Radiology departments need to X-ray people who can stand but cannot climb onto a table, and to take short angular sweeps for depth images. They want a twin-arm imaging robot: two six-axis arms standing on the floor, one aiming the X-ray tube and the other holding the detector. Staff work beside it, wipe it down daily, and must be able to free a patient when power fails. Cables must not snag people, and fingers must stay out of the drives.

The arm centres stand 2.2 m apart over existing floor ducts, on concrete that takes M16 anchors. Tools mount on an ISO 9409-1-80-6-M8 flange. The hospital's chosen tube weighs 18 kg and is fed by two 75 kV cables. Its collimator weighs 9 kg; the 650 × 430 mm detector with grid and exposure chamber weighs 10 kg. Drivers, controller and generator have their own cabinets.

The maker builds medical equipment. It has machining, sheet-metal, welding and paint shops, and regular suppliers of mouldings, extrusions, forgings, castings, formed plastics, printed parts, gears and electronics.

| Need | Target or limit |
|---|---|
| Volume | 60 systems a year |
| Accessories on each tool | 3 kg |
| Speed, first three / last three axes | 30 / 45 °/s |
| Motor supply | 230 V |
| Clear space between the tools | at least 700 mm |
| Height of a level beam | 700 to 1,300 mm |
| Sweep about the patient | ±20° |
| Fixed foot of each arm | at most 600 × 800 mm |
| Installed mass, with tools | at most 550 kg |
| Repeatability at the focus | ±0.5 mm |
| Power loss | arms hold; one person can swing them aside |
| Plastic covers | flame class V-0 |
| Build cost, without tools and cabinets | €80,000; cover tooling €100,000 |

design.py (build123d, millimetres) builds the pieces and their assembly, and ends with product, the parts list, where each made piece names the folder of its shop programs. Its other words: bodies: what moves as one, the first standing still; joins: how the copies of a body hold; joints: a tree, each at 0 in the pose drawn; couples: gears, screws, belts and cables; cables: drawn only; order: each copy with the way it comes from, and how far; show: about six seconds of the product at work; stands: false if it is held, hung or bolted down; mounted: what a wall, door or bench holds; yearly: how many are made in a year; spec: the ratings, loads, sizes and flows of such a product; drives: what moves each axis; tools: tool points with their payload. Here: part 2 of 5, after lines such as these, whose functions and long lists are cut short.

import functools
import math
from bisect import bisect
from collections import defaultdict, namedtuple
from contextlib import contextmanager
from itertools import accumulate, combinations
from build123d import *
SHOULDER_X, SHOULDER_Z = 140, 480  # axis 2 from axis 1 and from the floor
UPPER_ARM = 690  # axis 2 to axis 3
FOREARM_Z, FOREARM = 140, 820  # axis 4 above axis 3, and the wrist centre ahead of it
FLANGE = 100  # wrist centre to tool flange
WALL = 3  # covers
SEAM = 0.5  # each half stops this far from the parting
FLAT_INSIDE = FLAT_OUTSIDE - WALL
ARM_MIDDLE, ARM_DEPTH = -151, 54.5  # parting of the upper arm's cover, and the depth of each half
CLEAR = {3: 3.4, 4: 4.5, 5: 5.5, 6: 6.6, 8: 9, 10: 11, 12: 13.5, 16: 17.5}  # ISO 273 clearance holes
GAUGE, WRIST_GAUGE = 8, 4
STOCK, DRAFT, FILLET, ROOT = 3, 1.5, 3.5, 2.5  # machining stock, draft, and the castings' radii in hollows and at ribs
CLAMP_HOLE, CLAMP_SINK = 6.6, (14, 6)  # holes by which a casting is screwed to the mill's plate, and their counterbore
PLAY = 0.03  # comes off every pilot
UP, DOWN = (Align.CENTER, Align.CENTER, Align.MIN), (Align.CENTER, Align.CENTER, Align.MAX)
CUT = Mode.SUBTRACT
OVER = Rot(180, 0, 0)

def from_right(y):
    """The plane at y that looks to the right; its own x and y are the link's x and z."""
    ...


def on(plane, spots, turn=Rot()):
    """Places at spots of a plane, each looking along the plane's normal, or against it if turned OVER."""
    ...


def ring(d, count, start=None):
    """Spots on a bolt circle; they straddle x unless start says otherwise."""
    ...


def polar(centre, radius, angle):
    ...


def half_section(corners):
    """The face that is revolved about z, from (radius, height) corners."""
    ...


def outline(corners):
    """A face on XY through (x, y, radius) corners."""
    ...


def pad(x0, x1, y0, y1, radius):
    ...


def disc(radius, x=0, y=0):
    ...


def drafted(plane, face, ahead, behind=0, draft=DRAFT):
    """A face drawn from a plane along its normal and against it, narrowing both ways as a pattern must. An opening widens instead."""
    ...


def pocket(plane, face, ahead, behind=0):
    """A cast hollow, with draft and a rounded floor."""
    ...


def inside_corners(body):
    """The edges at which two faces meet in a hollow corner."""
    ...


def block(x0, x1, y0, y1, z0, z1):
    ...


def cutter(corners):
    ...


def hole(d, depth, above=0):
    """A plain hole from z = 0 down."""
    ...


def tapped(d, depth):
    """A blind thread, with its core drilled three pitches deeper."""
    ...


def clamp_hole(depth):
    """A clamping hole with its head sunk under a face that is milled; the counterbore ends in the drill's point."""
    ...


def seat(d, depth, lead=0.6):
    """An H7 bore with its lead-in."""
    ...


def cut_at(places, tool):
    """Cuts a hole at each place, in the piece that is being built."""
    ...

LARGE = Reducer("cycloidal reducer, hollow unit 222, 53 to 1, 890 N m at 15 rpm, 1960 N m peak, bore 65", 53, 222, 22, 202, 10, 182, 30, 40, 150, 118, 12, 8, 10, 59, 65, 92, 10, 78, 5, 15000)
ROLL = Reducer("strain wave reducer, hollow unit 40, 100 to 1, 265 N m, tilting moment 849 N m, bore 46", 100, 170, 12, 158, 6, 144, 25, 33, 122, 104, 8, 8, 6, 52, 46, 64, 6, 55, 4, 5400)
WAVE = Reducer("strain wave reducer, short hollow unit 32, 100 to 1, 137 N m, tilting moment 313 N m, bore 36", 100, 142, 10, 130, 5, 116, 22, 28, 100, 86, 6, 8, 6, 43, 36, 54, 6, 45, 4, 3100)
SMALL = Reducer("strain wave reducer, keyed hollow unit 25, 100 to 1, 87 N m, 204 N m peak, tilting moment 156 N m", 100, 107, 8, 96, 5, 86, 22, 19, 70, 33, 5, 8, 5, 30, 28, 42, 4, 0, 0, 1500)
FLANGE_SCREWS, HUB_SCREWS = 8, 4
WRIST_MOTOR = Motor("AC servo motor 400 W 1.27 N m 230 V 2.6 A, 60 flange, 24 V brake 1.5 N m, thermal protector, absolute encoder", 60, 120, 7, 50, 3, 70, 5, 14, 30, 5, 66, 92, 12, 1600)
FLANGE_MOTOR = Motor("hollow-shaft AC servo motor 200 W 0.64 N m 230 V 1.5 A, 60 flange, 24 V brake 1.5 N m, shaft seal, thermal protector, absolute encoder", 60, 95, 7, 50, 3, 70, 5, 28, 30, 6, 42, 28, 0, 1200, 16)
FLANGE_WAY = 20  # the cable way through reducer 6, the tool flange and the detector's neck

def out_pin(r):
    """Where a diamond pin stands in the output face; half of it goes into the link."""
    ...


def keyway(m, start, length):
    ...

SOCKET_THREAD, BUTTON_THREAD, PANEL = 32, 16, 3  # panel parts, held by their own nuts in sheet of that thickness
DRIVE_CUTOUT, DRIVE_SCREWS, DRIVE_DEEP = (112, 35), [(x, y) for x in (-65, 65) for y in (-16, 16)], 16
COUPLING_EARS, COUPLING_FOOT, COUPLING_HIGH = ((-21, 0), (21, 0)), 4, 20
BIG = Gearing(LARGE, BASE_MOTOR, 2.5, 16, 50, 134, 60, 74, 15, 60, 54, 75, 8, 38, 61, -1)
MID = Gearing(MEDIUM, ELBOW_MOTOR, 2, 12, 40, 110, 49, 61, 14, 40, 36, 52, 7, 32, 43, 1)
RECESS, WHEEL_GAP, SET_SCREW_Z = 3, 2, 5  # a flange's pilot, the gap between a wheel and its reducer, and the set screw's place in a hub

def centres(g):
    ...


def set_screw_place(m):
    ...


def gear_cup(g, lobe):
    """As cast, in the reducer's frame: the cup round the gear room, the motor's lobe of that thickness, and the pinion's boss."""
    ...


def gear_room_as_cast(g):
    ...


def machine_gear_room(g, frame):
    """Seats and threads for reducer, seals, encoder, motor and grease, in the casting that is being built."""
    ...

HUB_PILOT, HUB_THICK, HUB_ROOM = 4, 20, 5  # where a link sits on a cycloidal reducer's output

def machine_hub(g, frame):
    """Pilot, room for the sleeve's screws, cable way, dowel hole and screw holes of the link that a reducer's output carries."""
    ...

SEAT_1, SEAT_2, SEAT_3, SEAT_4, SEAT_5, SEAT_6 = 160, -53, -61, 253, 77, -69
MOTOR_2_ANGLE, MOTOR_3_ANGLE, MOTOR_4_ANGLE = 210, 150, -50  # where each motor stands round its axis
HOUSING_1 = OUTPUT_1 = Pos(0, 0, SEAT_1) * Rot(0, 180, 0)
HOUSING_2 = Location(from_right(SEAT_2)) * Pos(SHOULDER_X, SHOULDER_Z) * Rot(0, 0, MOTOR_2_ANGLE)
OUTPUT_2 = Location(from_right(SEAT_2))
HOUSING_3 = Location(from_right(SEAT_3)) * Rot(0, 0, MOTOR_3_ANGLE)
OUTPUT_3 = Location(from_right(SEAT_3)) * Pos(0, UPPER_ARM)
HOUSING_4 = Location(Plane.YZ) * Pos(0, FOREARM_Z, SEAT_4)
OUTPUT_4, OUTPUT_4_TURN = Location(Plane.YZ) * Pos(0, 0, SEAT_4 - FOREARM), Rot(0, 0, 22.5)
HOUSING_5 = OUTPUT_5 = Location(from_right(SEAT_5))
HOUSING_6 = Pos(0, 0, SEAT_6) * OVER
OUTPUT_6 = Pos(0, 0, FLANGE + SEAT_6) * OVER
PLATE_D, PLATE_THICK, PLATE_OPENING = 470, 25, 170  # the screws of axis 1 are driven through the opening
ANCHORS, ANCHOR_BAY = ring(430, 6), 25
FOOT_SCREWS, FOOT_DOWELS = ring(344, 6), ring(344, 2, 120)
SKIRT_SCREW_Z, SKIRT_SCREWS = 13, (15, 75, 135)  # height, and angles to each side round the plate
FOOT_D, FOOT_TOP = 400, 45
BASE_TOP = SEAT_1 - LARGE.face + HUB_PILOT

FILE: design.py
STOP_R = 166  # the pin and the lug that back up the limits of axis 1; they meet at 170 degrees
STOP_PIN, STOP_PIN_IN, BUFFER_D, BUFFER_HIGH = 20, 40, 32, 50  # the pin, its depth in the base, and its buffer
BRACKET_SCREWS, BRACKET_SEAT = ((-182, -40), (-182, 40)), -146
GAUGE_1 = (-55, 160)
BASE_CLAMPS = on(Pos(0, 0, BASE_TOP - 20), ring(224, 6))


def skirt_screw_places(radius, sides=(1, -1)):
    return [Rot(0, 0, side * angle) * Pos(radius, 0, SKIRT_SCREW_Z) * Rot(0, 90, 0) for side in sides for angle in SKIRT_SCREWS]


def make_floor_plate():
    top = Pos(0, 0, PLATE_THICK)
    with BuildPart() as plate:
        Cylinder(PLATE_D / 2, PLATE_THICK, align=UP)
        cut_at([top], hole(PLATE_OPENING, PLATE_THICK))
        cut_at(on(top, ANCHORS), hole(CLEAR[16], PLATE_THICK))
        cut_at(on(top, FOOT_SCREWS), hole(12, PLATE_THICK))
        cut_at(on(top, FOOT_DOWELS), hole(10, PLATE_THICK))
        cut_at(skirt_screw_places(PLATE_D / 2), tapped(5, 11))
    return plate.part


def base_core():
    """The hollow under the hub, with the core's print."""
    low, roof = PLATE_THICK - STOCK, BASE_TOP + STOCK - 30
    return Solid.revolve(Plane.XZ * outline([(0, low - 25, 0), (136, low - 25, 0), (138, low, 0), (137, 36, 12), (74, roof, 6), (0, roof, 0)]), 360, Axis.Z)


def base_casting():
    low, top, rim = PLATE_THICK - STOCK, BASE_TOP + STOCK, FOOT_D / 2
    with BuildPart() as casting:
        revolve(Plane.XZ * outline([(0, top, 0), (86, top, 3), (87, 108, 12), (150, FOOT_TOP + STOCK, 10), (rim - 1, FOOT_TOP + STOCK, 3), (rim, low, 0), (0, low, 0)]), Axis.Z)
        add(drafted(Plane.XY.offset(low + 10), disc(23, STOP_R), top - low - 10))  # post of the stop pin
        fillet(casting.edges(Select.NEW), FILLET)
        add(base_core(), mode=CUT)
        add(drafted(Plane.XY.offset(top), pad(-150, -90, -42, 42, 12), 0, top - low), mode=CUT)  # cable window
        cut_at(on(Plane.XY, ANCHORS), drafted(Plane.XY.offset(FOOT_TOP + 2 * STOCK), disc(ANCHOR_BAY), 0, FOOT_TOP + 2 * STOCK))
    return casting.part


def make_base():
    with BuildPart() as base:
        add(base_casting())
        add(block(-250, 250, -250, 250, 0, PLATE_THICK), mode=CUT)
        add(block(-250, 250, -250, 250, BASE_TOP, 200), mode=CUT)
        machine_hub(BIG, OUTPUT_1)
        foot = Pos(0, 0, FOOT_TOP)
        cut_at(on(foot, FOOT_SCREWS), hole(28, 0, 10))
        cut_at(on(foot, FOOT_SCREWS), hole(CLEAR[12], 30))
        cut_at(on(foot, FOOT_DOWELS), hole(10, 30, 10))
        add(block(-250, BRACKET_SEAT, -250, 250, FOOT_TOP, 200), mode=CUT)  # seat of the connector bracket
        cut_at(on(foot, BRACKET_SCREWS), tapped(6, 12))
        cut_at(on(foot, [GAUGE_1]), hole(GAUGE, 30, 10))
        cut_at([Pos(STOP_R, 0, BASE_TOP)], seat(STOP_PIN, STOP_PIN_IN))
        cut_at(BASE_CLAMPS, hole(CLAMP_HOLE, 60))
    return base.part


# ---------------------------------------------------------------- turret and shoulder bracket
DECK = SEAT_1 + BIG.back  # the turret's top face
DECK_THICK = 24
SHOULDER_SCREWS = [(x, y) for x in (112, 144, 176) for y in (-72, 72)]
SHOULDER_DOWELS = ((135, -38), (135, 45))
LOOP_HALF = 100  # half the width of the loop that the harness makes round motor 1
TURRET_GUIDES, TURRET_EARTH = on(Pos(-centres(BIG), 0, DECK), ((0, -LOOP_HALF), (0, LOOP_HALF))), Pos(-16, 110, DECK) * Rot(0, 0, 50)
TURRET_CABLE_CLAMP = Pos(20, LOOP_HALF, DECK)
DOME_BOSSES = [polar((SHOULDER_X, SHOULDER_Z), 128, angle) for angle in (115, 173, 300)]
DOME_FRONT_SEAT = Location(from_right(SEAT_2 + BIG.back)) * Pos(*polar((SHOULDER_X, SHOULDER_Z), 103, -45)) * OVER  # of the left half's front post, on the wall of the gear room
COVER_BOSS_R = 12
TURRET_CLAMPS = on(Pos(0, 0, DECK), ((-158, -92), (-158, 92), (188, -35), (188, 35)))


def turret_casting():
    parting, (x, y) = Plane.XY.offset(DECK), GAUGE_1
    ear = [(x + 16, 122, 16), (x + 16, y + 16, 14), (x - 16, y + 16, 14), (x - 16, 122, 16)]
    deck = outline([(-188, -122, 50), (50, -122, 90), (206, -94, 16), (206, 94, 16), (50, 122, 90), *ear, (-188, 122, 50)])
    with BuildPart() as casting:
        add(drafted(parting, deck, STOCK, DECK_THICK))
        add(HOUSING_1 * gear_cup(BIG, DECK_THICK - 4))
        fillet(inside_corners(casting.part), ROOT)
        add(drafted(parting, disc(15, -STOP_R), 0, BIG.back + STOCK))  # stop lug, and its web
        add(drafted(parting, pad(-STOP_R, -centres(BIG), -11, 11, 3), 0, BIG.shaft_room + 7))
        add(HOUSING_1 * gear_room_as_cast(BIG), mode=CUT)
    return casting.part


def make_turret():
    with BuildPart() as turret:
        add(turret_casting())
        add(block(-250, 250, -250, 250, DECK, DECK + 10), mode=CUT)
        machine_gear_room(BIG, HOUSING_1)
        screws = on(Pos(0, 0, DECK - HUB_THICK), SHOULDER_SCREWS, OVER)
        cut_at(screws, hole(CLEAR[12], HUB_THICK))
        cut_at(screws, hole(22, 0, 8))
        cut_at(on(Pos(0, 0, DECK), SHOULDER_DOWELS), hole(10, 12))
        cut_at(on(Pos(0, 0, DECK), [GAUGE_1]), hole(GAUGE, DECK_THICK))
        cut_at([*TURRET_GUIDES, TURRET_CABLE_CLAMP], tapped(6, 12))
        cut_at([TURRET_EARTH], tapped(5, 11))
        cut_at(TURRET_CLAMPS, clamp_hole(DECK_THICK))
    return turret.part


SHOULDER_BACK = SEAT_2 + BIG.back  # the face on which motor 2 stands, and the parting
SHOULDER_FOOT = (62, 202, FLAT_INSIDE + STOCK, 32)  # from x, to x, half width, thickness
SHOULDER_FACED = 332  # the left side is faced above this height
SHOULDER_CABLE_CLAMP = Location(from_right(SHOULDER_BACK + STOCK)) * Pos(132, 296) * OVER
SHOULDER_CLAMPS = on(from_right(SHOULDER_BACK + STOCK), [(x, z) for x in (108, 156) for z in (284, 308)], OVER)


def shoulder_casting():
    parting, (x0, x1, half, thick) = from_right(SHOULDER_BACK), SHOULDER_FOOT
    leg = BIG.back - 4
    with BuildPart() as gussets:
        for x in (x0 + 2, x1 - 22):
            add(drafted(parting, pad(x, x + 20, DECK + 10, SHOULDER_FACED, 4), SHOULDER_BACK + half, half - SHOULDER_BACK))
        slopes = outline([(4 - half, DECK, 0), (half - 4, DECK, 0), (half - 4, DECK + thick - 6, 0), (SHOULDER_BACK, SHOULDER_FACED - 8, 0), (SEAT_2 + 6, SHOULDER_FACED - 8, 0), (4 - half, DECK + thick - 6, 0)])
        extrude(Plane.YZ * slopes, 300, mode=Mode.INTERSECT)
    with BuildPart() as casting:
        add(HOUSING_2 * gear_cup(BIG, 26))
        add(drafted(parting, outline([(x0 + 1, DECK + 8, 4), (x1 - 1, DECK + 8, 4), (x1 - 1, 330, 80), (214, 432, 4), (54, 432, 4), (x0 + 1, 330, 80)]), leg, STOCK))
        add(drafted(parting, pad(x0, x1, DECK - 2 * STOCK, DECK + thick, 5), SHOULDER_BACK + half, half - SHOULDER_BACK))
        add(gussets.part)
        for spot in DOME_BOSSES:
            add(drafted(parting, disc(COVER_BOSS_R + 3, *spot), SHOULDER_BACK + FLAT_INSIDE + STOCK, STOCK))
            add(drafted(parting, disc(20, *((a + 4 * b) / 5 for a, b in zip((SHOULDER_X, SHOULDER_Z), spot))), leg, STOCK))
        add(pocket(from_right(SHOULDER_BACK - leg), pad(x0 + 24, x1 - 24, DECK + thick + 2, 358, 14), 0, leg - 18), mode=CUT)
        add(HOUSING_2 * gear_room_as_cast(BIG), mode=CUT)
    return casting.part


def make_shoulder_bracket():
    with BuildPart() as bracket:
        add(shoulder_casting())
        add(block(0, 300, -100, 100, DECK - 10, DECK), mode=CUT)
        add(block(-100, 300, SHOULDER_BACK, 100, SHOULDER_FACED, 700), mode=CUT)
        add(block(-100, 300, -100, -FLAT_INSIDE, SHOULDER_FACED, 700), mode=CUT)
        machine_gear_room(BIG, HOUSING_2)
        cut_at([*on(from_right(-FLAT_INSIDE), DOME_BOSSES), DOME_FRONT_SEAT], tapped(5, 12))
        cut_at(on(Pos(0, 0, DECK), SHOULDER_SCREWS, OVER), tapped(12, 18))
        cut_at(on(Pos(0, 0, DECK), SHOULDER_DOWELS, OVER), hole(10, 14))
        cut_at(SHOULDER_CLAMPS, hole(CLAMP_HOLE, 24))
        cut_at([SHOULDER_CABLE_CLAMP], tapped(6, 12))
    return bracket.part


# ---------------------------------------------------------------- upper arm: a closed box, with a window to the right at each hub
ARM_RIM, ARM_LID, ARM_WEB, ARM_WEB_THICK = -196, 8, -106, 12  # the right wall and the left one: outside face and thickness
ARM_WINDOWS = ((105, 12, 30), (90, 5, UPPER_ARM - 10))  # radius, x and z of the arcs at which the right wall ends
ARM_FACE = SEAT_2 - LARGE.face  # both hubs bear here
ARM_OUTLINE = ((-95, -97, 90), (95, -97, 90), (120, 290, 500), (68, UPPER_ARM + 74, 68), (-76, UPPER_ARM + 74, 68), (-54, 350, 500))
ARM_POCKET = ((-84, -86, 79), (84, -86, 79), (109, 290, 490), (58, UPPER_ARM + 63, 57), (-65, UPPER_ARM + 63, 57), (-43, 350, 510))
ARM_COVER_SCREWS = ((42, 188), (0, 560))
ARM_COVER_INSIDE = ARM_MIDDLE + SEAM + ARM_DEPTH - WALL
ARM_POST_SEAT = ARM_WEB - ARM_WEB_THICK + 2
ARM_CABLE_CLAMP = Location(from_right(ARM_POST_SEAT)) * Pos(0, 102) * Rot(0, 0, 90)
ARM_EARTH = Location(from_right(ARM_POST_SEAT)) * Pos(62, 84) * Rot(0, 0, 90)
ARM_CLAMP_SPOTS = ((-25, 160), (75, 240), (-15, 440), (55, 530))
ARM_CLAMPS = on(from_right(ARM_WEB), ARM_CLAMP_SPOTS, OVER)
GAUGE_2, GAUGE_3 = (polar((0, 0), g.reducer.pcd / 2, angle + 90 * g.gauge) for g, angle in ((BIG, MOTOR_2_ANGLE), (MID, MOTOR_3_ANGLE)))  # from their axes
ARM_GAUGES = (GAUGE_2, (GAUGE_3[0], GAUGE_3[1] + UPPER_ARM))
OUTLET_X, OUTLET_HALF, OUTLET_SEAT = -2, 27, ARM_WEB - ARM_WEB_THICK - 1  # the guide in which the tool's cables slide out of the arm
OUTLET_SCREWS = [(OUTLET_X + x, UPPER_ARM + 54) for x in (-35, 35)]


def upper_arm_core():
    """The hollow of the box, with a print through each window."""
    floor, lid = ARM_WEB - ARM_WEB_THICK, pad(-150, 150, 60, UPPER_ARM - 40, 0) - [disc(*window) for window in ARM_WINDOWS]
    with BuildPart() as core:
        add(drafted(from_right(floor), outline(ARM_POCKET), floor - ARM_RIM + 25))
        fillet(core.faces().sort_by(Axis.Y)[-1].edges(), FILLET)
        add(drafted(from_right(ARM_RIM + ARM_LID), lid.face(), 40, draft=-DRAFT), mode=CUT)
        fillet(core.faces().filter_by(Plane.XZ).sort_by(Axis.Y)[-2].edges() - inside_corners(core.part), FILLET)
    return core.part


def upper_arm_pattern():
    with BuildPart() as pattern:
        add(drafted(from_right(ARM_WEB), outline(ARM_OUTLINE), ARM_WEB - ARM_RIM))
        fillet(pattern.faces().sort_by(Axis.Y)[0].edges(), ROOT)
        for g, z in ((BIG, 0), (MID, UPPER_ARM)):
            add(drafted(from_right(ARM_WEB - 2), disc(g.reducer.out / 2 + 8, 0, z), 0, ARM_FACE + HUB_PILOT + STOCK - ARM_WEB + 2))
        for spot in ARM_COVER_SCREWS:
            add(drafted(from_right(ARM_WEB - 2), disc(COVER_BOSS_R, *spot), 0, ARM_COVER_INSIDE + STOCK - ARM_WEB + 2))
        fillet(inside_corners(pattern.part), ROOT)
        add(drafted(from_right(ARM_RIM), pad(OUTLET_X - 48, OUTLET_X + 48, UPPER_ARM + 20, UPPER_ARM + 90, 4), 0, OUTLET_SEAT - ARM_RIM), mode=CUT)  # way out for the tool's cables
    return pattern.part


def make_upper_arm():
    with BuildPart() as arm:
        add(upper_arm_pattern())
        add(upper_arm_core(), mode=CUT)
        machine_hub(BIG, OUTPUT_2)
        machine_hub(MID, OUTPUT_3)
        cut_at(on(from_right(ARM_COVER_INSIDE), ARM_COVER_SCREWS, OVER), hole(30, 0, 6))
        cut_at(on(from_right(ARM_RIM), ARM_COVER_SCREWS), hole(30, ARM_LID))
        cut_at(on(from_right(ARM_POST_SEAT), ARM_COVER_SCREWS), hole(24, 0, 6))
        cut_at(on(from_right(ARM_POST_SEAT), ARM_COVER_SCREWS), hole(CLEAR[5], 20))
        cut_at([ARM_CABLE_CLAMP, ARM_EARTH * Pos(5.5, 0)], hole(24, 0, 6))
        cut_at([ARM_CABLE_CLAMP], hole(6, ARM_WEB_THICK))
        cut_at([ARM_EARTH], hole(5, ARM_WEB_THICK))
        cut_at(on(from_right(ARM_WEB), ARM_GAUGES, OVER), hole(GAUGE, ARM_WEB_THICK))
        cut_at(on(from_right(OUTLET_SEAT), OUTLET_SCREWS), tapped(4, 9))
        cut_at(ARM_CLAMPS, hole(CLAMP_HOLE, ARM_WEB - ARM_RIM))
    return arm.part


def make_outlet_guide():
    """A trough with rounded lips. It keeps the sliding cables off the edges of casting and cover."""
    low, top, deep = UPPER_ARM + 59, UPPER_ARM + 102, OUTLET_SEAT - ARM_MIDDLE - 1
    trough = lambda inset: outline([(inset - OUTLET_HALF, -deep, 0), (inset - OUTLET_HALF, -inset, 8 - inset), (OUTLET_HALF - inset, -inset, 8 - inset), (OUTLET_HALF - inset, -deep, 0)])
    with BuildPart() as guide:
        with BuildSketch(Plane((OUTLET_X, OUTLET_SEAT, low))):
            add(trough(0))
            add(trough(4), mode=CUT)
        extrude(amount=top - low)
        fillet(guide.edges().filter_by(Plane.XY), 1.8)
        with BuildSketch(from_right(OUTLET_SEAT)):
            add(pad(OUTLET_SCREWS[0][0] - 6, OUTLET_SCREWS[1][0] + 6, low - 1, low + 6, 2))
            with Locations(*OUTLET_SCREWS):
                RectangleRounded(12, 14, 3)
                Circle(CLEAR[4] / 2, mode=CUT)
        extrude(amount=3)
    return guide.part


# ---------------------------------------------------------------- axes 4 and 5: a toothed belt drives a hollow strain wave reducer
BELT_PITCH, BELT_WIDE, BELT_LAND, BELT_BACK, GROOVE_D, GROOVE_DEEP = 5, 9, 0.57, 1.2, 3.1, 2.15  # HTD 5M
SMALL_PULLEY, PULLEY_FACE = 28, 11  # the motor's teeth, and the width of all pulleys
Belt = namedtuple("Belt", "reducer teeth length")  # teeth of the reducer's pulley, and pitch length
ROLL_BELT, BEND_BELT = Belt(ROLL, 48, 380), Belt(WAVE, 42, 500)
PULLEY_START = 20  # from a motor's flange to its pulley's teeth
PULLEY_OVER = 4  # the large pulley reaches this far over the reducer's nose
MOTOR_PLATE = 5


def pitch_radius(teeth):
    return teeth * BELT_PITCH / (2 * math.pi)


def belt_plane(b):
    return PULLEY_OVER - b.reducer.depth - b.reducer.nose - PULLEY_FACE / 2


def belt_centres(b):
    free = b.length - BELT_PITCH * (SMALL_PULLEY + b.teeth) / 2
    return (free + math.sqrt(free ** 2 - 8 * (pitch_radius(b.teeth) - pitch_radius(SMALL_PULLEY)) ** 2)) / 4


def pulley_grooves(teeth):
    """Centres of the grooves' round floors."""
    return ring(2 * (pitch_radius(teeth) - BELT_LAND - GROOVE_DEEP) + GROOVE_D, teeth, 0)


def cut_grooves(teeth, z):
    groove = Solid.extrude(outline([(-GROOVE_D / 2, -GROOVE_D / 2, GROOVE_D / 2), (3, -GROOVE_D / 2, 0), (3, GROOVE_D / 2, 0), (-GROOVE_D / 2, GROOVE_D / 2, GROOVE_D / 2)]), (0, 0, PULLEY_FACE))
    cut_at([Pos(x, y, z) * Rot(0, 0, 360 * k / teeth) for k, (x, y) in enumerate(pulley_grooves(teeth))], groove)


def pulley_section(b):
    r, tip, low = b.reducer, pitch_radius(b.teeth) - BELT_LAND, PULLEY_OVER - PULLEY_FACE
    return [(r.bore / 2, 0), (r.bore / 2, low), (tip, low), (tip, PULLEY_OVER), (r.hub / 2 + 0.5, PULLEY_OVER), (r.hub / 2, PULLEY_OVER - 0.5), (r.hub / 2, 0)]


def reducer_pulley(b):
    with BuildPart() as pulley:
        revolve(half_section(pulley_section(b)), Axis.Z)
        cut_grooves(b.teeth, PULLEY_OVER - PULLEY_FACE)
        cut_at(on(Plane.XY, ring(b.reducer.hub_pcd, HUB_SCREWS)), hole(CLEAR[b.reducer.hub_screw], PULLEY_FACE))
    return pulley.part


def make_large_pulley():
    return reducer_pulley(BEND_BELT)


def make_roll_pulley():
    return reducer_pulley(ROLL_BELT)


def make_motor_pulley():
    m, tip = WRIST_MOTOR, pitch_radius(SMALL_PULLEY) - BELT_LAND
    low = PULLEY_START - m.lip - 1
    high = low + PULLEY_FACE
    with BuildPart() as pulley:
        revolve(half_section([(m.shaft / 2, 0), (14, 0), (14, low - 1.5), (24, low - 1.5), (24, low), (tip, low), (tip, high), (24, high), (24, high + 1.5), (m.shaft / 2, high + 1.5)]), Axis.Z)
        cut_grooves(SMALL_PULLEY, low)
        add(keyway(m, 0, 50), mode=CUT)
        cut_at([set_screw_place(m)], hole(5, 8, 4))
    return pulley.part


def make_belt(drive):
    """The large pulley stands at the origin, the small one on +x. The teeth that lie in the pulleys are left out."""
    apart, large, small = belt_centres(drive), pitch_radius(drive.teeth), pitch_radius(SMALL_PULLEY)
    lean = math.degrees(math.asin((large - small) / apart))

    def loop(off):
        a, b = polar((0, 0), large + off, 90 - lean), polar((apart, 0), small + off, 90 - lean)
        c, d = (b[0], -b[1]), (a[0], -a[1])
        return Face(Wire([Edge.make_line(a, b), Edge.make_three_point_arc(b, (apart + small + off, 0), c), Edge.make_line(c, d), Edge.make_three_point_arc(d, (-large - off, 0), a)]))

    start = polar((0, 0), large - BELT_LAND - 0.3, 90 - lean)
    teeth = [polar(start, s, -lean) for s in range(15, int(apart) - 12, BELT_PITCH)]
    with BuildPart() as belt:
        with BuildSketch():
            add(loop(BELT_BACK))
            add(loop(-BELT_LAND), mode=CUT)
            with Locations(*teeth, *((x, -y) for x, y in teeth)):
                RegularPolygon(1.5, 6, rotation=30)
        extrude(amount=BELT_WIDE / 2, both=True)
    return belt.part


# ---------------------------------------------------------------- elbow housing
NOSE_BACK, NOSE_R = 231, 86
ELBOW_BOSSES = ((-108, 104), (68, 84), (150, 52), (-104, -32))
MOTOR_4 = polar((0, FOREARM_Z), belt_centres(ROLL_BELT), MOTOR_4_ANGLE)  # y and z of its axis
MOTOR_4_X = SEAT_4 + belt_plane(ROLL_BELT) - PULLEY_FACE / 2 - PULLEY_START
ROLL_BRACKET_FOOT, ROLL_BRACKET_WIDE = 90, 72
ROLL_BRACKET_END = MOTOR_4_X + MOTOR_PLATE - ROLL_BRACKET_FOOT
ROLL_BRACKET_BOLTS, ROLL_BRACKET_SLIDE = ((124, 22), (170, 22)), 8  # under the motor, driven from the left with the cover's left half off; the bracket's slots tighten the belt
ELBOW_CABLE_CLAMPS = {"tube": Location(from_right(0)) * Pos(62, 100) * OVER * Rot(0, 0, -83), "detector": Location(from_right(0)) * Pos(30, 124) * OVER}
ELBOW_HARNESS_CLAMP = Location(from_right(0)) * Pos(0, 84) * OVER * Rot(0, 0, 90)
ELBOW_EARTH = Location(from_right(0)) * Pos(-22, 112) * OVER * Rot(0, 0, -90)
GAUGE_4 = Location(from_right(NOSE_R)) * Pos(SEAT_4 - 8, FOREARM_Z) * OVER
ELBOW_CLAMPS = on(from_right(0), ((-84, 124), (2, 118), (120, 62), (-113, -4)), OVER)
BEAM_OUTLINE = ((20, 60, 4), (52, -62, 4), (NOSE_BACK + 8, 54, 4), (NOSE_BACK + 8, 223, 4), (130, 200, 60))
# Two ribs tie the left half of the nose to the beam, and lead the forearm's load past the reducer's pilot bore
Rib = namedtuple("Rib", "toe heel outside wide")  # x and z of both ends of its inner flank, z that it stays within, and y at which it meets the nose
UPPER_RIB = Rib((160, 194), (NOSE_BACK - 1, 208), 240, 36)
LOWER_RIB = Rib((204, 65), (NOSE_BACK - 1, 65), 40, 24)


def nose_rib(r):
    parting, front, reach = from_right(0), NOSE_BACK + 3, r.wide + 10
    with BuildPart() as rib:
        with BuildSketch():
            add(outline([(r.toe[0], 0, 0), (front, 0, 0), (front, reach, 0), (front - 1, r.wide, 12)]))
        extrude(amount=2 * FOREARM_Z)
        flank = outline([(*r.toe, 0), (*r.heel, 0), (SEAT_4, r.heel[1], 0), (SEAT_4, r.outside, 0), (r.toe[0], r.outside, 0)])
        for face in (flank, outline(BEAM_OUTLINE)):
            add(drafted(parting, face, 0, reach), mode=Mode.INTERSECT)
        extrude(Plane.YZ * disc(NOSE_R, 0, FOREARM_Z), SEAT_4, mode=Mode.INTERSECT)
    return rib.part


def elbow_casting():
    parting, beam = from_right(0), -SEAT_3 - 5
    with BuildPart() as nose:
        with BuildSketch(Plane.YZ.offset(NOSE_BACK)):
            with Locations((0, FOREARM_Z)):
                Circle(NOSE_R)
        extrude(amount=30)
        add(drafted(parting, pad(NOSE_BACK, SEAT_4 + STOCK + 2, 40, 240, 0), 90, 90), mode=Mode.INTERSECT)
    with BuildPart() as casting:
        add(HOUSING_3 * gear_cup(MID, 22))
        add(drafted(parting, outline(BEAM_OUTLINE), beam, STOCK))
        add(drafted(parting, outline([(-124, -48, 15), (0, -60, 4), (100, 136, 4), (-124, 136, 15)]), 15, STOCK))  # shelf for the cover's bosses
        add(nose.part)
        add([nose_rib(UPPER_RIB), nose_rib(LOWER_RIB)])
        add(pocket(from_right(-beam), outline([(94, -12, 8), (NOSE_BACK - 6, 63, 8), (NOSE_BACK - 6, 201, 8), (136, 186, 40), (84, 118, 8), (98, 40, 60)]), 0, beam - 15), mode=CUT)
        for spot in ELBOW_BOSSES:
            add(drafted(parting, disc(COVER_BOSS_R + 1, *spot), FLAT_INSIDE + STOCK))
        window = outline([(140, 100, 14), (NOSE_BACK - 2.5, 80, 5), (NOSE_BACK - 2.5, 184, 5), (140, 178, 14)])
        add(drafted(parting, window, beam, STOCK, -DRAFT), mode=CUT)
        add(HOUSING_3 * gear_room_as_cast(MID), mode=CUT)
    return casting.part


def nose_core():
    return HOUSING_4 * Pos(0, 0, NOSE_BACK - SEAT_4 - 8) * Solid.make_cylinder(ROLL.body / 2 - STOCK, 70)


def make_elbow_housing():
    with BuildPart() as housing:
        add(elbow_casting())
        add(nose_core(), mode=CUT)
        with BuildSketch(from_right(0)):  # the motors' side is faced up to the ribs, and between them up to the nose
            add(outline([(-200, -200, 0), (LOWER_RIB.toe[0], -200, 0), (*LOWER_RIB.toe, 0), (*LOWER_RIB.heel, 11),
                         (*UPPER_RIB.heel, 11), (*UPPER_RIB.toe, 0), (UPPER_RIB.toe[0], 300, 0), (-200, 300, 0)]))
        extrude(amount=-10, mode=CUT)
        add(block(-200, 200, -100, -FLAT_INSIDE, -200, 300), mode=CUT)
        add(block(SEAT_4, 300, -100, 100, 0, 300), mode=CUT)
        machine_gear_room(MID, HOUSING_3)
        cut_at([HOUSING_4], seat(ROLL.body, ROLL.depth + 1))
        cut_at(on(HOUSING_4, ring(ROLL.pcd, FLANGE_SCREWS)), tapped(ROLL.screw, 15))
        cut_at(on(from_right(-FLAT_INSIDE), ELBOW_BOSSES), tapped(5, 12))
        cut_at(on(from_right(0), ROLL_BRACKET_BOLTS, OVER), tapped(6, 16))
        cut_at([ELBOW_HARNESS_CLAMP], tapped(6, 12))
        cut_at(ELBOW_CABLE_CLAMPS.values(), tapped(6, 16))
        cut_at([GAUGE_4], hole(WRIST_GAUGE, 8))
        cut_at([ELBOW_EARTH], tapped(5, 11))
        cut_at(ELBOW_CLAMPS, clamp_hole(16))
    return housing.part


def bent_strip(foot, legs, thick, wide):
    """Sheet that lies on z = 0 from x = 0 to foot, and goes on in (length, angle) legs; each bend has an inside radius of its thickness."""
    under, over, way, run = [(0, 0, 0)], [(0, thick, 0)], 0, foot
    for length, angle in legs:
        corner = polar(under[-1], run, way)
        under.append((*corner, thick * (1 + (angle > 0))))
        over.append((*polar(corner, thick / math.cos(math.radians(angle / 2)), way + 90 + angle / 2), thick * (1 + (angle < 0))))
        way, run = way + angle, length
    tip = polar(under[-1], run, way)
    section = outline([*under, (*tip, 0), (*polar(tip, thick, way + 90), 0), *over[::-1]])
    return Solid.extrude(Plane.XZ.offset(-wide / 2) * section, (0, -wide, 0))


def leg_face(foot, legs):
    """The face of the last of these legs that carries on the strip's underside: its x runs up the leg from the corner, its y across."""
    place = Pos()
    for run, (_, angle) in zip([foot, *(length for length, _ in legs)], legs):
        place = place * Pos(run, 0, 0) * Rot(0, -angle, 0)
    return place * OVER


ROLL_BRACKET_LEGS = [(MOTOR_4[0] + 36, 90)]
ROLL_BRACKET_MOTOR = leg_face(ROLL_BRACKET_FOOT, ROLL_BRACKET_LEGS) * Pos(MOTOR_4[0], 0)
ROLL_BRACKET_SLOTS = [(x - ROLL_BRACKET_END, MOTOR_4[1] - z) for x, z in ROLL_BRACKET_BOLTS]


def make_roll_motor_bracket():
    with BuildPart() as bracket:
        add(bent_strip(ROLL_BRACKET_FOOT, ROLL_BRACKET_LEGS, MOTOR_PLATE, ROLL_BRACKET_WIDE))
        cut_at([ROLL_BRACKET_MOTOR], hole(WRIST_MOTOR.pilot + 0.2, MOTOR_PLATE))
        cut_at(on(ROLL_BRACKET_MOTOR, ring(WRIST_MOTOR.pcd, 4)), hole(WRIST_MOTOR.screw, MOTOR_PLATE))
        x, y = ROLL_BRACKET_SLOTS[1]
        extrude(outline([(0, 0, 0), (x + 11, 0, 0), (x + 11, y + 14, 6), (0, y + 14, 6)]), MOTOR_PLATE)  # the ear under the motor
        with BuildSketch():
            with Locations(*ROLL_BRACKET_SLOTS):
                SlotCenterToCenter(ROLL_BRACKET_SLIDE, CLEAR[6], rotation=90)
        extrude(amount=MOTOR_PLATE, mode=CUT)
    return bracket.part

# ---------------------------------------------------------------- forearm tube, wrist fork and wrist head
TUBE_START, FORK_BACK, FORK_FRONT, FORK_HALF = SEAT_4 + ROLL.face - FOREARM, -250, -100, 54
TUBE_D, TUBE_BORE, TUBE_FLANGE_D, TUBE_FLANGE, TUBE_SPIGOT = 70, 56, 128, 12, 66
TUBE_GAUGE = Pos(TUBE_FLANGE_D / 2, 0, TUBE_FLANGE / 2) * Rot(0, 90, 0)
FORK_PCD = 86
FORK_SCREWS = [spot for spot in ring(FORK_PCD, 8) if abs(spot[1]) < 20]  # from inside the fork into the tube
FORK_SCREW_SEAT, FORK_SEAT_FLOOR = FORK_BACK + 17, 48  # x of the face under their heads, and the y to which it is milled
FORK_DOWEL = polar((0, 0), FORK_PCD / 2, 67.5)
TUBE_ACCESS, FORK_ACCESS = 14, 14  # holes in the tube's front flange and the fork's front wall, through which a screw goes in on its driver
ROLL_SLEEVE, ROLL_SLEEVE_BORE, ROLL_SLEEVE_RIM = 42, 37, 64
CHEEK_INSIDE, CHEEK_THICK, FORK_DECK = 55, 12, 81
MOTOR_5_X = -belt_centres(BEND_BELT)
BEND_PLATE_SCREWS = [(MOTOR_5_X + x, z) for x in (-36, 36) for z in (-46, 46)]
CHEEK_SCREWS = [(x, z) for x in (FORK_BACK + 10, FORK_FRONT - 10) for z in (-45, 45)]
CHEEK_DOWELS = ((FORK_BACK + 34, -47), (FORK_FRONT - 34, 47))
FOREARM_COVER_SCREWS = [(x, y) for x in (-200, -150) for y in (-20, 20)]
BEARING_BORE, BEARING_OD, BEARING_WIDE = 40, 52, 7
BEARING_FLOAT = 0.5  # the outer ring finds its own place in the cheek, and retaining compound holds it there
HEAD_R, HEAD_LEFT, HEAD_RIGHT, EAR_R = 54, (35, 52), (-50, -40), 30  # its round top, both ears' faces, and the small ear
MOTOR_6_Z, MOTOR_6_TURN = SEAT_6 + 34, 180  # its leads leave at the back, between the ears
HEAD_SCREWS = [spot for spot in ring(WAVE.out_pcd, WAVE.out_count) if spot[1] > -30]
HEAD_SCREW_SEAT = SEAT_5 - WAVE.face - 7
CAP_SCREWS = [Pos(side * HEAD_R, 0, MOTOR_6_Z - 6) * Rot(0, side * 90, 0) for side in (1, -1)]
GAUGE_5, GAUGE_6 = (-32, -44), (0, SEAT_6 + 7)  # x and z in the head's right side
CHEEK_WINDOW, TRUNNION_BORE = (-204, 66), 32  # x and diameter of the cable way in the cheek, and the one through axis 5
# Where the leads of motor 6 and the detector plug in: each has a coupling and plugs of its own coding.
CHEEK_LEADS = {"power 6": ("Cable coupling", "Motor plug M12", 30), "panel": ("Panel coupling", "Data plug M12", 0), "signal 6": ("Signal coupling", "Signal plug M12", -30)}
CHEEK_COUPLINGS = {name: Location(from_right(-CHEEK_INSIDE - CHEEK_THICK)) * Pos(-138, z) for name, (*_, z) in CHEEK_LEADS.items()}
# Rubber inserts grip each lead behind axes 4 and 5, so that no twist reaches a plug or gland: the lead's diameter, and where it lies.
POWER_D, SIGNAL_D = 8, 6.5
TUBE_INSERT, TUBE_INSERT_THICK = Location(Plane.YZ.offset(FORK_BACK)), 15
TUBE_LEADS = {"power 5": (POWER_D, (15, 0)), "signal 5": (SIGNAL_D, (-11, 0)), "power 6": (POWER_D, (-8, 17)), "signal 6": (SIGNAL_D, (-8, -17)), "panel": (8, (-21.5, 0))}
TRUNNION_INSERT, TRUNNION_INSERT_THICK = Location(from_right(-CHEEK_INSIDE - BEARING_WIDE)), 8
TRUNNION_LEADS = {"power 6": (POWER_D, (0, 7)), "signal 6": (SIGNAL_D, (0, -7)), "panel": (6, (10, 0))}


def forearm_tube_section():
    """Along z from the output face of reducer 4."""
    end, bore, tube, rim = FORK_BACK - TUBE_START, TUBE_BORE / 2, TUBE_D / 2, TUBE_FLANGE_D / 2
    spigot, pilot, sleeve = (TUBE_SPIGOT - 3 * PLAY) / 2, ROLL.out / 2, ROLL_SLEEVE_RIM / 2 + 0.1
    return [(pilot + 0.5, -RECESS), (rim, -RECESS), (rim, TUBE_FLANGE), (tube, TUBE_FLANGE), (tube, end - TUBE_FLANGE), (rim, end - TUBE_FLANGE), (rim, end), (spigot, end),
            (spigot, end + 4.5), (spigot - 0.5, end + 5), (bore + 1, end + 5), (bore, end + 4), (bore, 4), (sleeve, 4), (sleeve, 0), (pilot, 0), (pilot, 0.5 - RECESS)]


def make_forearm_tube():
    with BuildPart() as tube:
        revolve(half_section(forearm_tube_section()), Axis.Z)
        front, screws = Pos(0, 0, FORK_BACK - TUBE_START), ring(ROLL.out_pcd, ROLL.out_count)
        cut_at(on(OUTPUT_4_TURN, screws, OVER), hole(CLEAR[ROLL.out_screw], TUBE_FLANGE))
        cut_at(on(OUTPUT_4_TURN, [(0, ROLL.pin_r)], OVER), hole(ROLL.pin, TUBE_FLANGE))
        cut_at(on(front * OUTPUT_4_TURN, screws), hole(TUBE_ACCESS, TUBE_FLANGE))
        cut_at(on(front, FORK_SCREWS), hole(8, TUBE_FLANGE))
        cut_at(on(front, [FORK_DOWEL]), hole(6, TUBE_FLANGE))
        cut_at([TUBE_GAUGE], hole(WRIST_GAUGE, 5))
    return tube.part


def roll_sleeve_section():
    inner, outer, rim, end = ROLL_SLEEVE_BORE / 2, ROLL_SLEEVE / 2, ROLL_SLEEVE_RIM / 2, belt_plane(ROLL_BELT) - ROLL.face - 12
    return [(inner, end), (outer - 0.8, end), (outer, end + 0.8), (outer, 0), (rim, 0), (rim, 4), (inner + 1.5, 4), (inner, 2.5)]


def make_roll_sleeve():
    with BuildPart() as sleeve:
        revolve(half_section(roll_sleeve_section()), Axis.Z)
    return sleeve.part


def fork_casting():
    cheek = CHEEK_INSIDE + CHEEK_THICK
    parting, half = from_right(cheek), FORK_HALF + 2 * STOCK
    with BuildPart() as casting:
        add(drafted(parting, pad(FORK_BACK - 2 * STOCK, FORK_FRONT + 3, -half, half, 6), cheek + CHEEK_INSIDE + STOCK, FORK_DECK + STOCK - cheek))
        add(drafted(parting, disc(WAVE.od / 2 + 3), CHEEK_THICK, STOCK))
        add(drafted(parting, outline([(FORK_FRONT - 10, 1 - half, 2), (-12, -72, 2), (-12, 72, 2), (FORK_FRONT - 10, half - 1, 2)]), CHEEK_THICK, STOCK))
        add(pocket(from_right(-CHEEK_INSIDE - STOCK), pad(FORK_BACK + 19, FORK_FRONT - 13, -41, 41, 16), 0, cheek + CHEEK_INSIDE + STOCK), mode=CUT)
        add(drafted(from_right(FORK_DECK + STOCK), pad(MOTOR_5_X - 42, MOTOR_5_X + 36, -35, 35, 8), FORK_DECK + STOCK - cheek), mode=CUT)  # motor 5 goes in here
        add(drafted(parting, disc(WAVE.body / 2 - STOCK), CHEEK_THICK, STOCK, -DRAFT), mode=CUT)
        fillet(inside_corners(casting.part), ROOT)
    return casting.part


def make_wrist_fork():
    cheek, back = from_right(CHEEK_INSIDE + CHEEK_THICK), Plane.YZ.offset(FORK_BACK)
    with BuildPart() as fork:
        add(fork_casting())
        add(block(-300, 0, FORK_DECK, 100, -100, 100), mode=CUT)
        add(block(FORK_FRONT + 4, 100, CHEEK_INSIDE + CHEEK_THICK, 100, -100, 100), mode=CUT)
        add(block(-300, 0, -100, -CHEEK_INSIDE, -100, 100), mode=CUT)
        add(block(-300, FORK_BACK, -100, 100, -100, 100), mode=CUT)
        cut_at(on(cheek, [(0, 0)], OVER), seat(WAVE.body, CHEEK_THICK))
        cut_at(on(cheek, ring(WAVE.pcd, FLANGE_SCREWS), OVER), hole(WAVE.screw, CHEEK_THICK))
        cut_at(on(from_right(FORK_DECK), BEND_PLATE_SCREWS, OVER), tapped(5, 12))
        cut_at(on(from_right(-CHEEK_INSIDE), CHEEK_SCREWS), tapped(6, 15))
        cut_at(on(from_right(-CHEEK_INSIDE), CHEEK_DOWELS), hole(6, 11))
        cut_at(on(back, [(0, 0)], OVER), seat(TUBE_SPIGOT, 6))
        cut_at(on(back, [(0, 0)], OVER), hole(TUBE_BORE, 26))
        extrude(from_right(FORK_SEAT_FLOOR) * pad(FORK_SCREW_SEAT, FORK_SCREW_SEAT + 30, -35, 35, 11), 110, mode=CUT)  # seat of the screws
        cut_at(on(back, FORK_SCREWS, OVER), hole(CLEAR[8], 26))
        cut_at(on(back, [FORK_DOWEL], OVER), hole(6, 11))
        cut_at(on(Plane.YZ.offset(FORK_FRONT + 3), FORK_SCREWS), hole(FORK_ACCESS, 24))
        for side in (Rot(), OVER):  # seats for the cover
            add(side * block(-220, -130, -90, 90, FORK_HALF, 70), mode=CUT)
            cut_at(on(side * Pos(0, 0, FORK_HALF), FOREARM_COVER_SCREWS), hole(5, 16))
    return fork.part


def make_wrist_cheek():
    inside = from_right(-CHEEK_INSIDE)
    with BuildPart() as cheek:
        extrude(inside * outline([(FORK_BACK, -FORK_HALF, 8), (48, -FORK_HALF, 48), (48, FORK_HALF, 48), (FORK_BACK, FORK_HALF, 8)]), CHEEK_THICK)
        cut_at(on(inside, [(0, 0)], OVER), seat(BEARING_OD + PLAY, BEARING_WIDE + BEARING_FLOAT))
        cut_at(on(inside, [(0, 0)], OVER), hole(BEARING_OD - 4, CHEEK_THICK))
        cut_at(on(inside, [(CHEEK_WINDOW[0], 0)], OVER), hole(CHEEK_WINDOW[1], CHEEK_THICK))
        cut_at(on(inside, CHEEK_SCREWS, OVER), hole(CLEAR[6], CHEEK_THICK))
        cut_at(on(inside, CHEEK_DOWELS, OVER), hole(6, CHEEK_THICK))
        cut_at(on(inside, [GAUGE_5], OVER), hole(WRIST_GAUGE, CHEEK_THICK))
        for place in CHEEK_COUPLINGS.values():
            cut_at(on(place, COUPLING_EARS), hole(5, CHEEK_THICK))
    return cheek.part


BEND_PLATE_HALF = (48, 54)


def make_bend_motor_plate():
    with BuildPart() as plate:
        with BuildSketch():
            RectangleRounded(2 * BEND_PLATE_HALF[0], 2 * BEND_PLATE_HALF[1], 6)
            Circle(WRIST_MOTOR.pilot / 2 + 0.1, mode=CUT)
            with Locations(*ring(WRIST_MOTOR.pcd, 4)):
                Circle(WRIST_MOTOR.screw / 2, mode=CUT)
            with Locations(*((x - MOTOR_5_X, z) for x, z in BEND_PLATE_SCREWS)):  # slots for tightening the belt
                SlotCenterToCenter(6, CLEAR[5], mode=CUT)
        extrude(amount=MOTOR_PLATE)
    return plate.part


def make_bearing_ring(inner, outer):
    with BuildPart() as band:
        Cylinder(outer / 2, BEARING_WIDE, align=UP)
        Hole(inner / 2)
        chamfer(band.edges().filter_by(GeomType.CIRCLE), 0.3)
    return band.part


def make_wrist_head():
    ear = lambda r: outline([(-r, SEAT_6, 0), (r, SEAT_6, 0), (r, r, r), (-r, r, r)])
    trunnion, left = (BEARING_BORE + 0.01) / 2, from_right(HEAD_LEFT[1])
    with BuildPart() as head:
        add(block(-HEAD_R, HEAD_R, HEAD_RIGHT[0], HEAD_LEFT[1], SEAT_6, MOTOR_6_Z))
        extrude(left * ear(HEAD_R), HEAD_LEFT[1] - HEAD_LEFT[0])
        extrude(from_right(HEAD_RIGHT[1]) * ear(EAR_R), HEAD_RIGHT[1] - HEAD_RIGHT[0])
        with Locations(from_right(0)):
            end = CHEEK_INSIDE + BEARING_WIDE
            add(cutter([(0, -HEAD_RIGHT[1]), (22, -HEAD_RIGHT[1]), (22, CHEEK_INSIDE), (trunnion, CHEEK_INSIDE), (trunnion, end - 0.5), (trunnion - 0.5, end), (0, end)]))
        cut_at([Location(from_right(-end))], seat(TRUNNION_BORE, end + HEAD_RIGHT[1], 1))
        cut_at(on(left, [(0, 0)], OVER), seat(WAVE.out, RECESS))
        cut_at(on(from_right(HEAD_SCREW_SEAT), HEAD_SCREWS), hole(CLEAR[6], 10))
        cut_at(on(from_right(HEAD_SCREW_SEAT), HEAD_SCREWS), hole(11, 0, 8))
        cut_at([OUTPUT_5 * out_pin(WAVE) * OVER], hole(WAVE.pin, WAVE.pin + 2))
        cut_at([HOUSING_6], seat(SMALL.body, SMALL.depth + 2))
        cut_at(on(HOUSING_6, ring(SMALL.pcd, FLANGE_SCREWS)), tapped(SMALL.screw, 10))
        cut_at([Pos(0, 0, MOTOR_6_Z)], hole(FLANGE_MOTOR.pilot, 12))
        cut_at(on(Pos(0, 0, MOTOR_6_Z), ring(FLANGE_MOTOR.pcd, 4)), hole(FLANGE_MOTOR.screw, 12))
        cut_at(CAP_SCREWS, tapped(4, 10))
        cut_at(on(from_right(HEAD_RIGHT[0]), (GAUGE_5, GAUGE_6)), hole(WRIST_GAUGE, 5))
    return head.part


# ISO 9409-1-80-6-M8 tool flange, with its face on z = 0
TOOL_D, TOOL_PILOT, TOOL_PILOT_DEEP, TOOL_SCREWS, TOOL_DOWEL = 100, 50, 6, ring(80, 6, 0), (0, 40)
TOOL_BACK = FLANGE + SEAT_6 - SMALL.face
TOOL_GAUGE = Location(from_right(-TOOL_D / 2)) * Pos(0, 7)


def tool_flange_section():
    rim, top, pilot, out = TOOL_D / 2, TOOL_BACK + 2.5, TOOL_PILOT / 2, SMALL.out / 2
    return [(pilot + 0.6, 0), (rim - 0.6, 0), (rim, 0.6), (rim, top - 0.6), (rim - 0.6, top), (out + 0.5, top), (out, top - 0.5), (out, TOOL_BACK),
            (FLANGE_WAY / 2, TOOL_BACK), (FLANGE_WAY / 2, TOOL_PILOT_DEEP), (pilot, TOOL_PILOT_DEEP), (pilot, 0.6)]


def make_tool_flange():
    with BuildPart() as flange:
        revolve(half_section(tool_flange_section()), Axis.Z)
        cut_at(on(Plane.XY, [*TOOL_SCREWS, TOOL_DOWEL], OVER), hole(8, 20))
        cut_at(on(OUTPUT_6, ring(SMALL.out_pcd, SMALL.out_count)), hole(CLEAR[SMALL.out_screw], 0, 40))
        cut_at([OUTPUT_6 * out_pin(SMALL)], hole(SMALL.pin, 0, TOOL_BACK))
        cut_at([TOOL_GAUGE], hole(WRIST_GAUGE, 5))
    return flange.part


def tool_spigot():
    """The ring by which a tool centres in the flange."""
    r = (TOOL_PILOT - PLAY) / 2
    return cutter([(21.5, 0), (r, 0), (r, 3.5), (r - 0.5, 4), (21.5, 4)])

# ---------------------------------------------------------------- skirt and rear box
DRUM_R, DRUM_TOP, SKIRT_FOOT = 250, 243, 3
BOND, RIM_BOND = 0.04, 0.08  # the film of adhesive on a face and on a trimmed rim
TRIM_RADII, TRIM_THICK = (234, 246), 4
SKIRT_WINDOW = (92, 42, 190)  # half width, bottom and top of the way into the rear box
BOX_BACK, BOX_FOOT, BOX_TOP, BOX_HALF, BOX_ROUND = -432, 40, 255, 128, 40
BOX_LEAN, BOX_TAPER = 12, 3  # slope of its back and of its sides
BOX_FRONT, COLLAR = -233, 10  # the box's sides end here; the collar fills the gap to the drum
BOX_PLATE_GAP = 90  # room for the plugs; their cables go down through the open foot of the box into a floor duct


def skirt_line(inset, past=0):
    """The drum's profile from foot to shoulder, inset from its outside; past lengthens both ends."""
    foot, drum, flare, shoulder = PLATE_D / 2 + WALL - inset, DRUM_R - inset, 24, 28
    shift = lambda angle: inset * math.tan(math.radians(angle / 2))
    knee = (drum, PLATE_THICK + 4 + (drum - foot) / math.tan(math.radians(flare)) + shift(flare))
    neck = (drum, DRUM_TOP - 14 - shift(shoulder))
    return [(foot, SKIRT_FOOT - past, 0), (foot, PLATE_THICK + 4 + shift(flare), 12 + inset), (*knee, 40 - inset), (*neck, 25 - inset),
            (drum - (DRUM_TOP + past - neck[1]) * math.tan(math.radians(shoulder)), DRUM_TOP + past, 0)]


def skirt_half():
    with BuildPart() as skirt:
        revolve(Plane.XZ * outline(skirt_line(0) + skirt_line(WALL)[::-1]), Axis.Z)
        add(block(-300, SEAM, -300, 300, 0, 300), mode=CUT)
    return skirt.part


def skirt_holes(side):
    return [Rot(0, 0, -90 * side) * place for place in skirt_screw_places(PLATE_D / 2 + WALL, [side])]


def make_left_skirt():
    """It bulges along +x, with its back edge on +y. The halves part at front and back, and so come off past the connector bracket."""
    half, low, high = SKIRT_WINDOW
    with BuildPart() as skirt:
        add(skirt_half())
        add(block(0, half, 0, 300, low, high), mode=CUT)
        cut_at(skirt_holes(1), hole(CLEAR[5], 5, 1))
    return skirt.part


def make_right_skirt():
    left = make_left_skirt()
    with BuildPart() as skirt:
        add(mirror(left, Plane.XZ, mode=Mode.PRIVATE))
    return skirt.part


def make_trim_ring():
    with BuildPart() as trim:
        with BuildSketch():
            Circle(TRIM_RADII[1])
            Circle(TRIM_RADII[0], mode=CUT)
            add(pad(-300, SEAM, -300, 300, 0), mode=CUT)
        extrude(amount=TRIM_THICK)
    return trim.part


def box_body(inset, foot=BOX_FOOT, front=-180):
    """The rear box as a solid, inset from its outside."""
    slope = lambda angle, z: inset / math.cos(math.radians(angle)) + (z - BOX_FOOT) * math.tan(math.radians(angle))
    plan = lambda z: Plane.XY.offset(z) * pad(BOX_BACK + slope(BOX_LEAN, z), front, slope(BOX_TAPER, z) - BOX_HALF, BOX_HALF - slope(BOX_TAPER, z), 0)
    with BuildPart() as body:
        add(Solid.make_loft([plan(z).outer_wire() for z in (foot, BOX_TOP - inset)], ruled=True))
        fillet([e for e in body.edges() if e.center().Z > foot + 1 and e.center().X < front - 1], BOX_ROUND - inset)
    return body.part


def box_clearance(gap):
    """What lies between the rear box and the axis of the drum."""
    return Solid.make_cylinder(DRUM_R + COLLAR - gap, 300).fuse(block(BOX_FRONT + gap, 0, -200, 200, 0, 300))


# The connector bracket is a Z: its foot lies on the base and on two levelling feet, and its shelf bears the roof of the box if someone steps on it
BRACKET_THICK, BRACKET_WIDE, BRACKET_END, SHELF, SHELF_PAD = 5, 170, -164, 58, (40, 140, 3)
BRACKET_CORNER = BOX_BACK + (WALL + BOX_PLATE_GAP) / math.cos(math.radians(BOX_LEAN)) + (FOOT_TOP - BOX_FOOT) * math.tan(math.radians(BOX_LEAN))
BRACKET_FOOT = BRACKET_END - BRACKET_CORNER
BRACKET_PLACE = Pos(BRACKET_END, 0, FOOT_TOP) * Rot(0, 0, 180)
BRACKET_LEGS = [((BOX_TOP - WALL - SHELF_PAD[2] - BRACKET_THICK - FOOT_TOP) / math.cos(math.radians(BOX_LEAN)), 90 + BOX_LEAN), (SHELF, -90 - BOX_LEAN)]
BRACKET_PANEL = leg_face(BRACKET_FOOT, BRACKET_LEGS[:1])
PANEL_WINGS = (26, 184, 106)  # the panel is wider than foot and shelf: from, to, and half its width
# Sockets and battery keep 18 mm or more from the locking levers, and fingers have 11 or more round each plug's ring.
DRIVE_SPOT, SOCKET_SPOTS = (105, 0), {"Tool socket": (117, 78), "Anode socket": (62, -66), "Cathode socket": (62, 66)}
BOX_SCREWS, WASHER_THICK = ((152, -50), (152, 50)), 1.5  # with rubber washers
BATTERY_SPOT, BATTERY_SIZE, BATTERY_EARS = (134, -86), (70, 34, 34), ((-41, 0), (41, 0))
LEAD_SPOT, LEAD_HOLE = (116, -52), 12  # for the leads of battery, key switch and release socket
RELEASE_SPOTS = {"Release switch": (124, -46), "Release socket": (94, -42)}  # the brake release of axis 1, in the back of the box
BOARD_SIZE, BOARD_THICK, BOARD_STANDOFF = (76, 116), 1.6, 8
BOARD_HOLES = [(x, y) for x in (-33, 33) for y in (-53, 53)]
BOARD_HEADERS = {"Cabinet": (27, -26), "Brakes": (-30, 0), "Release socket": (27, 6), "Release switch": (27, 19), "Battery": (27, 36)}
BOARD_SEAT, BRACKET_EARTH = Pos(118, 0, BRACKET_THICK), Pos(88, -72, BRACKET_THICK)
BASE_CABLE_CLAMP, BRACKET_FEET = Pos(9, 0, BRACKET_THICK), on(Pos(0, 0, BRACKET_THICK), ((146, -73), (146, 73)))


def box_screw_places():
    return on(BRACKET_PLACE * BRACKET_PANEL * Pos(0, 0, BOX_PLATE_GAP + WALL), BOX_SCREWS)


def release_places():
    return {name: BRACKET_PLACE * BRACKET_PANEL * Pos(*spot, BOX_PLATE_GAP + WALL) for name, spot in RELEASE_SPOTS.items()}


def make_rear_box():
    with BuildPart() as box:
        add(box_body(0))
        add(box_body(WALL, BOX_FOOT - 1, -179), mode=CUT)
        add(box_clearance(0), mode=CUT)
        cut_at(box_screw_places(), hole(CLEAR[5], 5, 1))
        cut_at(release_places().values(), hole(BUTTON_THREAD + 0.5, 5, 1))
    return box.part


def make_rear_collar():
    with BuildPart() as collar:
        add(box_body(-6, 62))
        add(box_body(WALL, 61, -179), mode=CUT)
        add(box_clearance(RIM_BOND), mode=Mode.INTERSECT)
        Cylinder(DRUM_R + SEAM, 300, align=UP, mode=CUT)
    return collar.part


def panel_threads():
    return on(BRACKET_PANEL * Pos(*DRIVE_SPOT), DRIVE_SCREWS) + on(BRACKET_PANEL * Pos(*BATTERY_SPOT), BATTERY_EARS)


def make_connector_bracket():
    with BuildPart() as bracket:
        add(bent_strip(BRACKET_FOOT, BRACKET_LEGS, BRACKET_THICK, BRACKET_WIDE))
        low, high, half = PANEL_WINGS
        extrude(BRACKET_PANEL * pad(low, high, -half, half, 8), -BRACKET_THICK)
        drive, (long, wide) = BRACKET_PANEL * Pos(*DRIVE_SPOT), DRIVE_CUTOUT
        extrude(drive * pad(-long / 2, long / 2, -wide / 2, wide / 2, 3), -BRACKET_THICK, mode=CUT)
        cut_at(panel_threads(), hole(4, BRACKET_THICK))
        cut_at(on(BRACKET_PANEL, SOCKET_SPOTS.values()), hole(SOCKET_THREAD + 0.4, BRACKET_THICK))
        cut_at(on(BRACKET_PANEL, [LEAD_SPOT]), hole(LEAD_HOLE, BRACKET_THICK))
        cut_at([*on(BRACKET_PANEL, BOX_SCREWS), BRACKET_EARTH], hole(5, BRACKET_THICK))
        cut_at([BASE_CABLE_CLAMP], hole(6, BRACKET_THICK))
        cut_at(BRACKET_FEET, hole(8, BRACKET_THICK))
        cut_at(on(BOARD_SEAT, BOARD_HOLES), hole(3, BRACKET_THICK))
        cut_at([Pos(BRACKET_END - x, y, BRACKET_THICK) for x, y in BRACKET_SCREWS], hole(CLEAR[6], BRACKET_THICK))
    return bracket.part


LEVELLER_M = 8  # thread diameter, M
LEVELLER_PITCH = 1.25  # thread pitch
LEVELLER_STUD = 40  # length of thread above the base
LEVELLER_D = 40  # base diameter
LEVELLER_H = 13  # height from the floor to the base's top
LEVELLER_RIM = 5  # height of the base's rim
LEVELLER_AF = 14  # hexagon on the base, across flats
LEVELLER_HEX = 6  # height of that hexagon


def make_leveller_stud():
    with BuildPart() as stud:
        with Locations((0, 0, 3 - LEVELLER_H)):  # moulded into the base to 3 mm above the floor
            Cylinder(LEVELLER_M / 2, LEVELLER_STUD + LEVELLER_H - 3, align=(Align.CENTER, Align.CENTER, Align.MIN))
        chamfer(stud.edges().sort_by(Axis.Z)[-1], LEVELLER_PITCH * 0.6)
    return stud.part


def make_leveller_base():
    with BuildPart() as base:
        with Locations((0, 0, -LEVELLER_H)):
            Cylinder(LEVELLER_D / 2, LEVELLER_RIM, align=(Align.CENTER, Align.CENTER, Align.MIN))
            fillet(base.edges().sort_by(Axis.Z)[-1], LEVELLER_RIM * 0.4)
            chamfer(base.edges().sort_by(Axis.Z)[0], 0.6)
            with Locations((0, 0, LEVELLER_RIM)):
                Cone(LEVELLER_D * 0.36, LEVELLER_AF * 0.58, 2, align=(Align.CENTER, Align.CENTER, Align.MIN))
        with BuildSketch():
            RegularPolygon(LEVELLER_AF / 2, 6, major_radius=False)
        extrude(amount=-LEVELLER_HEX)
        with Locations((0, 0, 3 - LEVELLER_H)):
            Cylinder(LEVELLER_M / 2, LEVELLER_H, align=(Align.CENTER, Align.CENTER, Align.MIN), mode=Mode.SUBTRACT)
    return base.part


def make_shelf_pad():
    with BuildPart() as rubber:
        Box(*SHELF_PAD, align=UP)
    return rubber.part


def make_release_battery():
    long, wide, high = BATTERY_SIZE
    with BuildPart() as battery:
        extrude(pad(-long / 2 - 11, long / 2 + 11, -8, 8, 4), 3)
        extrude(pad(-long / 2, long / 2, -wide / 2, wide / 2, 4), high)
        cut_at(on(Pos(0, 0, 3), BATTERY_EARS), hole(CLEAR[4], 3))
    return battery.part


def make_brake_board():
    with BuildPart() as board:
        with BuildSketch():
            Rectangle(*BOARD_SIZE)
            with Locations(*BOARD_HOLES):
                Circle(1.6, mode=CUT)
        extrude(amount=BOARD_THICK)
    return board.part


# ---------------------------------------------------------------- formed covers
# The right halves of dome and elbow cover are screwed to the castings. Each left half has bonded strips, which lap under the right half's rim and bear its weight
# and any push from the side, and bonded posts, by which screws draw the halves together. The upper arm hides the front of the dome's flat side,
# so the front post is hollow, and its screw goes in from the left, into the shoulder bracket
POST_R, INSERT_DEEP = 9, 12
DOME_POSTS = {"top": (14, 580), "back": (-66, 526), "low": (-108, 448)}
ELBOW_POSTS = {"back": (-172, 60), "top": (8, 172), "front": (162, 162)}
STRIP_BOND, STRIP_LAP, STRIP_STEP, STRIP_THICK = 20, 10, 1.1, 5  # width in the left half and in the right, the step between them, and thickness
DOME_STRIPS = {"back": (0, 258, 625), "front": (-1, 258, 625)}  # which rim, from and to
ELBOW_STRIPS = {"top": (-1, -185, 375), "back": (0, -280, -50), "front": (0, 100, 375)}
DOME_HUB_HOLE, ELBOW_HUB_HOLE, GAUGE_WAY = 178, 142, 10
HATCH, HATCH_SLOT = (115, 183, 318), 8  # the hatch under the shoulder: from x, to x, up to z; and the vent over it
TOOL_GROMMET, SPARE_GROMMET = (74, 160, 52), (-50, 162, 26)  # x, z and hole on the elbow cover's flat side
ELBOW_VENT = (82, 106, -30, 48)
# The tube's cables leave through the left half's floor. Their plugs pass the holes, and the grommets are slit.
ELBOW_OUTLETS, OUTLET_HOLE = [Pos(x, 38, z) * Rot(lean, -slope, 0) * OVER for x, z, lean, slope in ((20, -97.4, 5, 7), (64, -88.2, 6, 17))], 36
ARM_SLOTS = ((40, 130, 636, 800), (30, 150, -140, -42), (-130, -60, 612, 690))  # notches in the outer half's rim: x and z, from and to
ARM_SLOT_DEEP = 24
ARM_VENTS = ((70, 112, 122, 138), (-44, -16, 582, 598))  # slots in the inner half's face, beside each hub: x and z, from and to
ARM_OUTLET, ARM_OUTLET_DEEP = (OUTLET_X - OUTLET_HALF - 1, OUTLET_X + OUTLET_HALF + 1, 760, 800), 34  # notch in the inner half's top rim
# Panel lines, as x and z: they are engraved with a ball mill, and don't part the covers
LINE_BALL, LINE_DEEP = 2, 0.6
ELBOW_LINE = [*((TOOL_GROMMET[0], z) for z in (182, 192, 202, 210)), (76, 215), (82, 218), (92, 218), *((x, 218 - max(x - 300, 0) / 25) for x in range(108, 382, 21))]
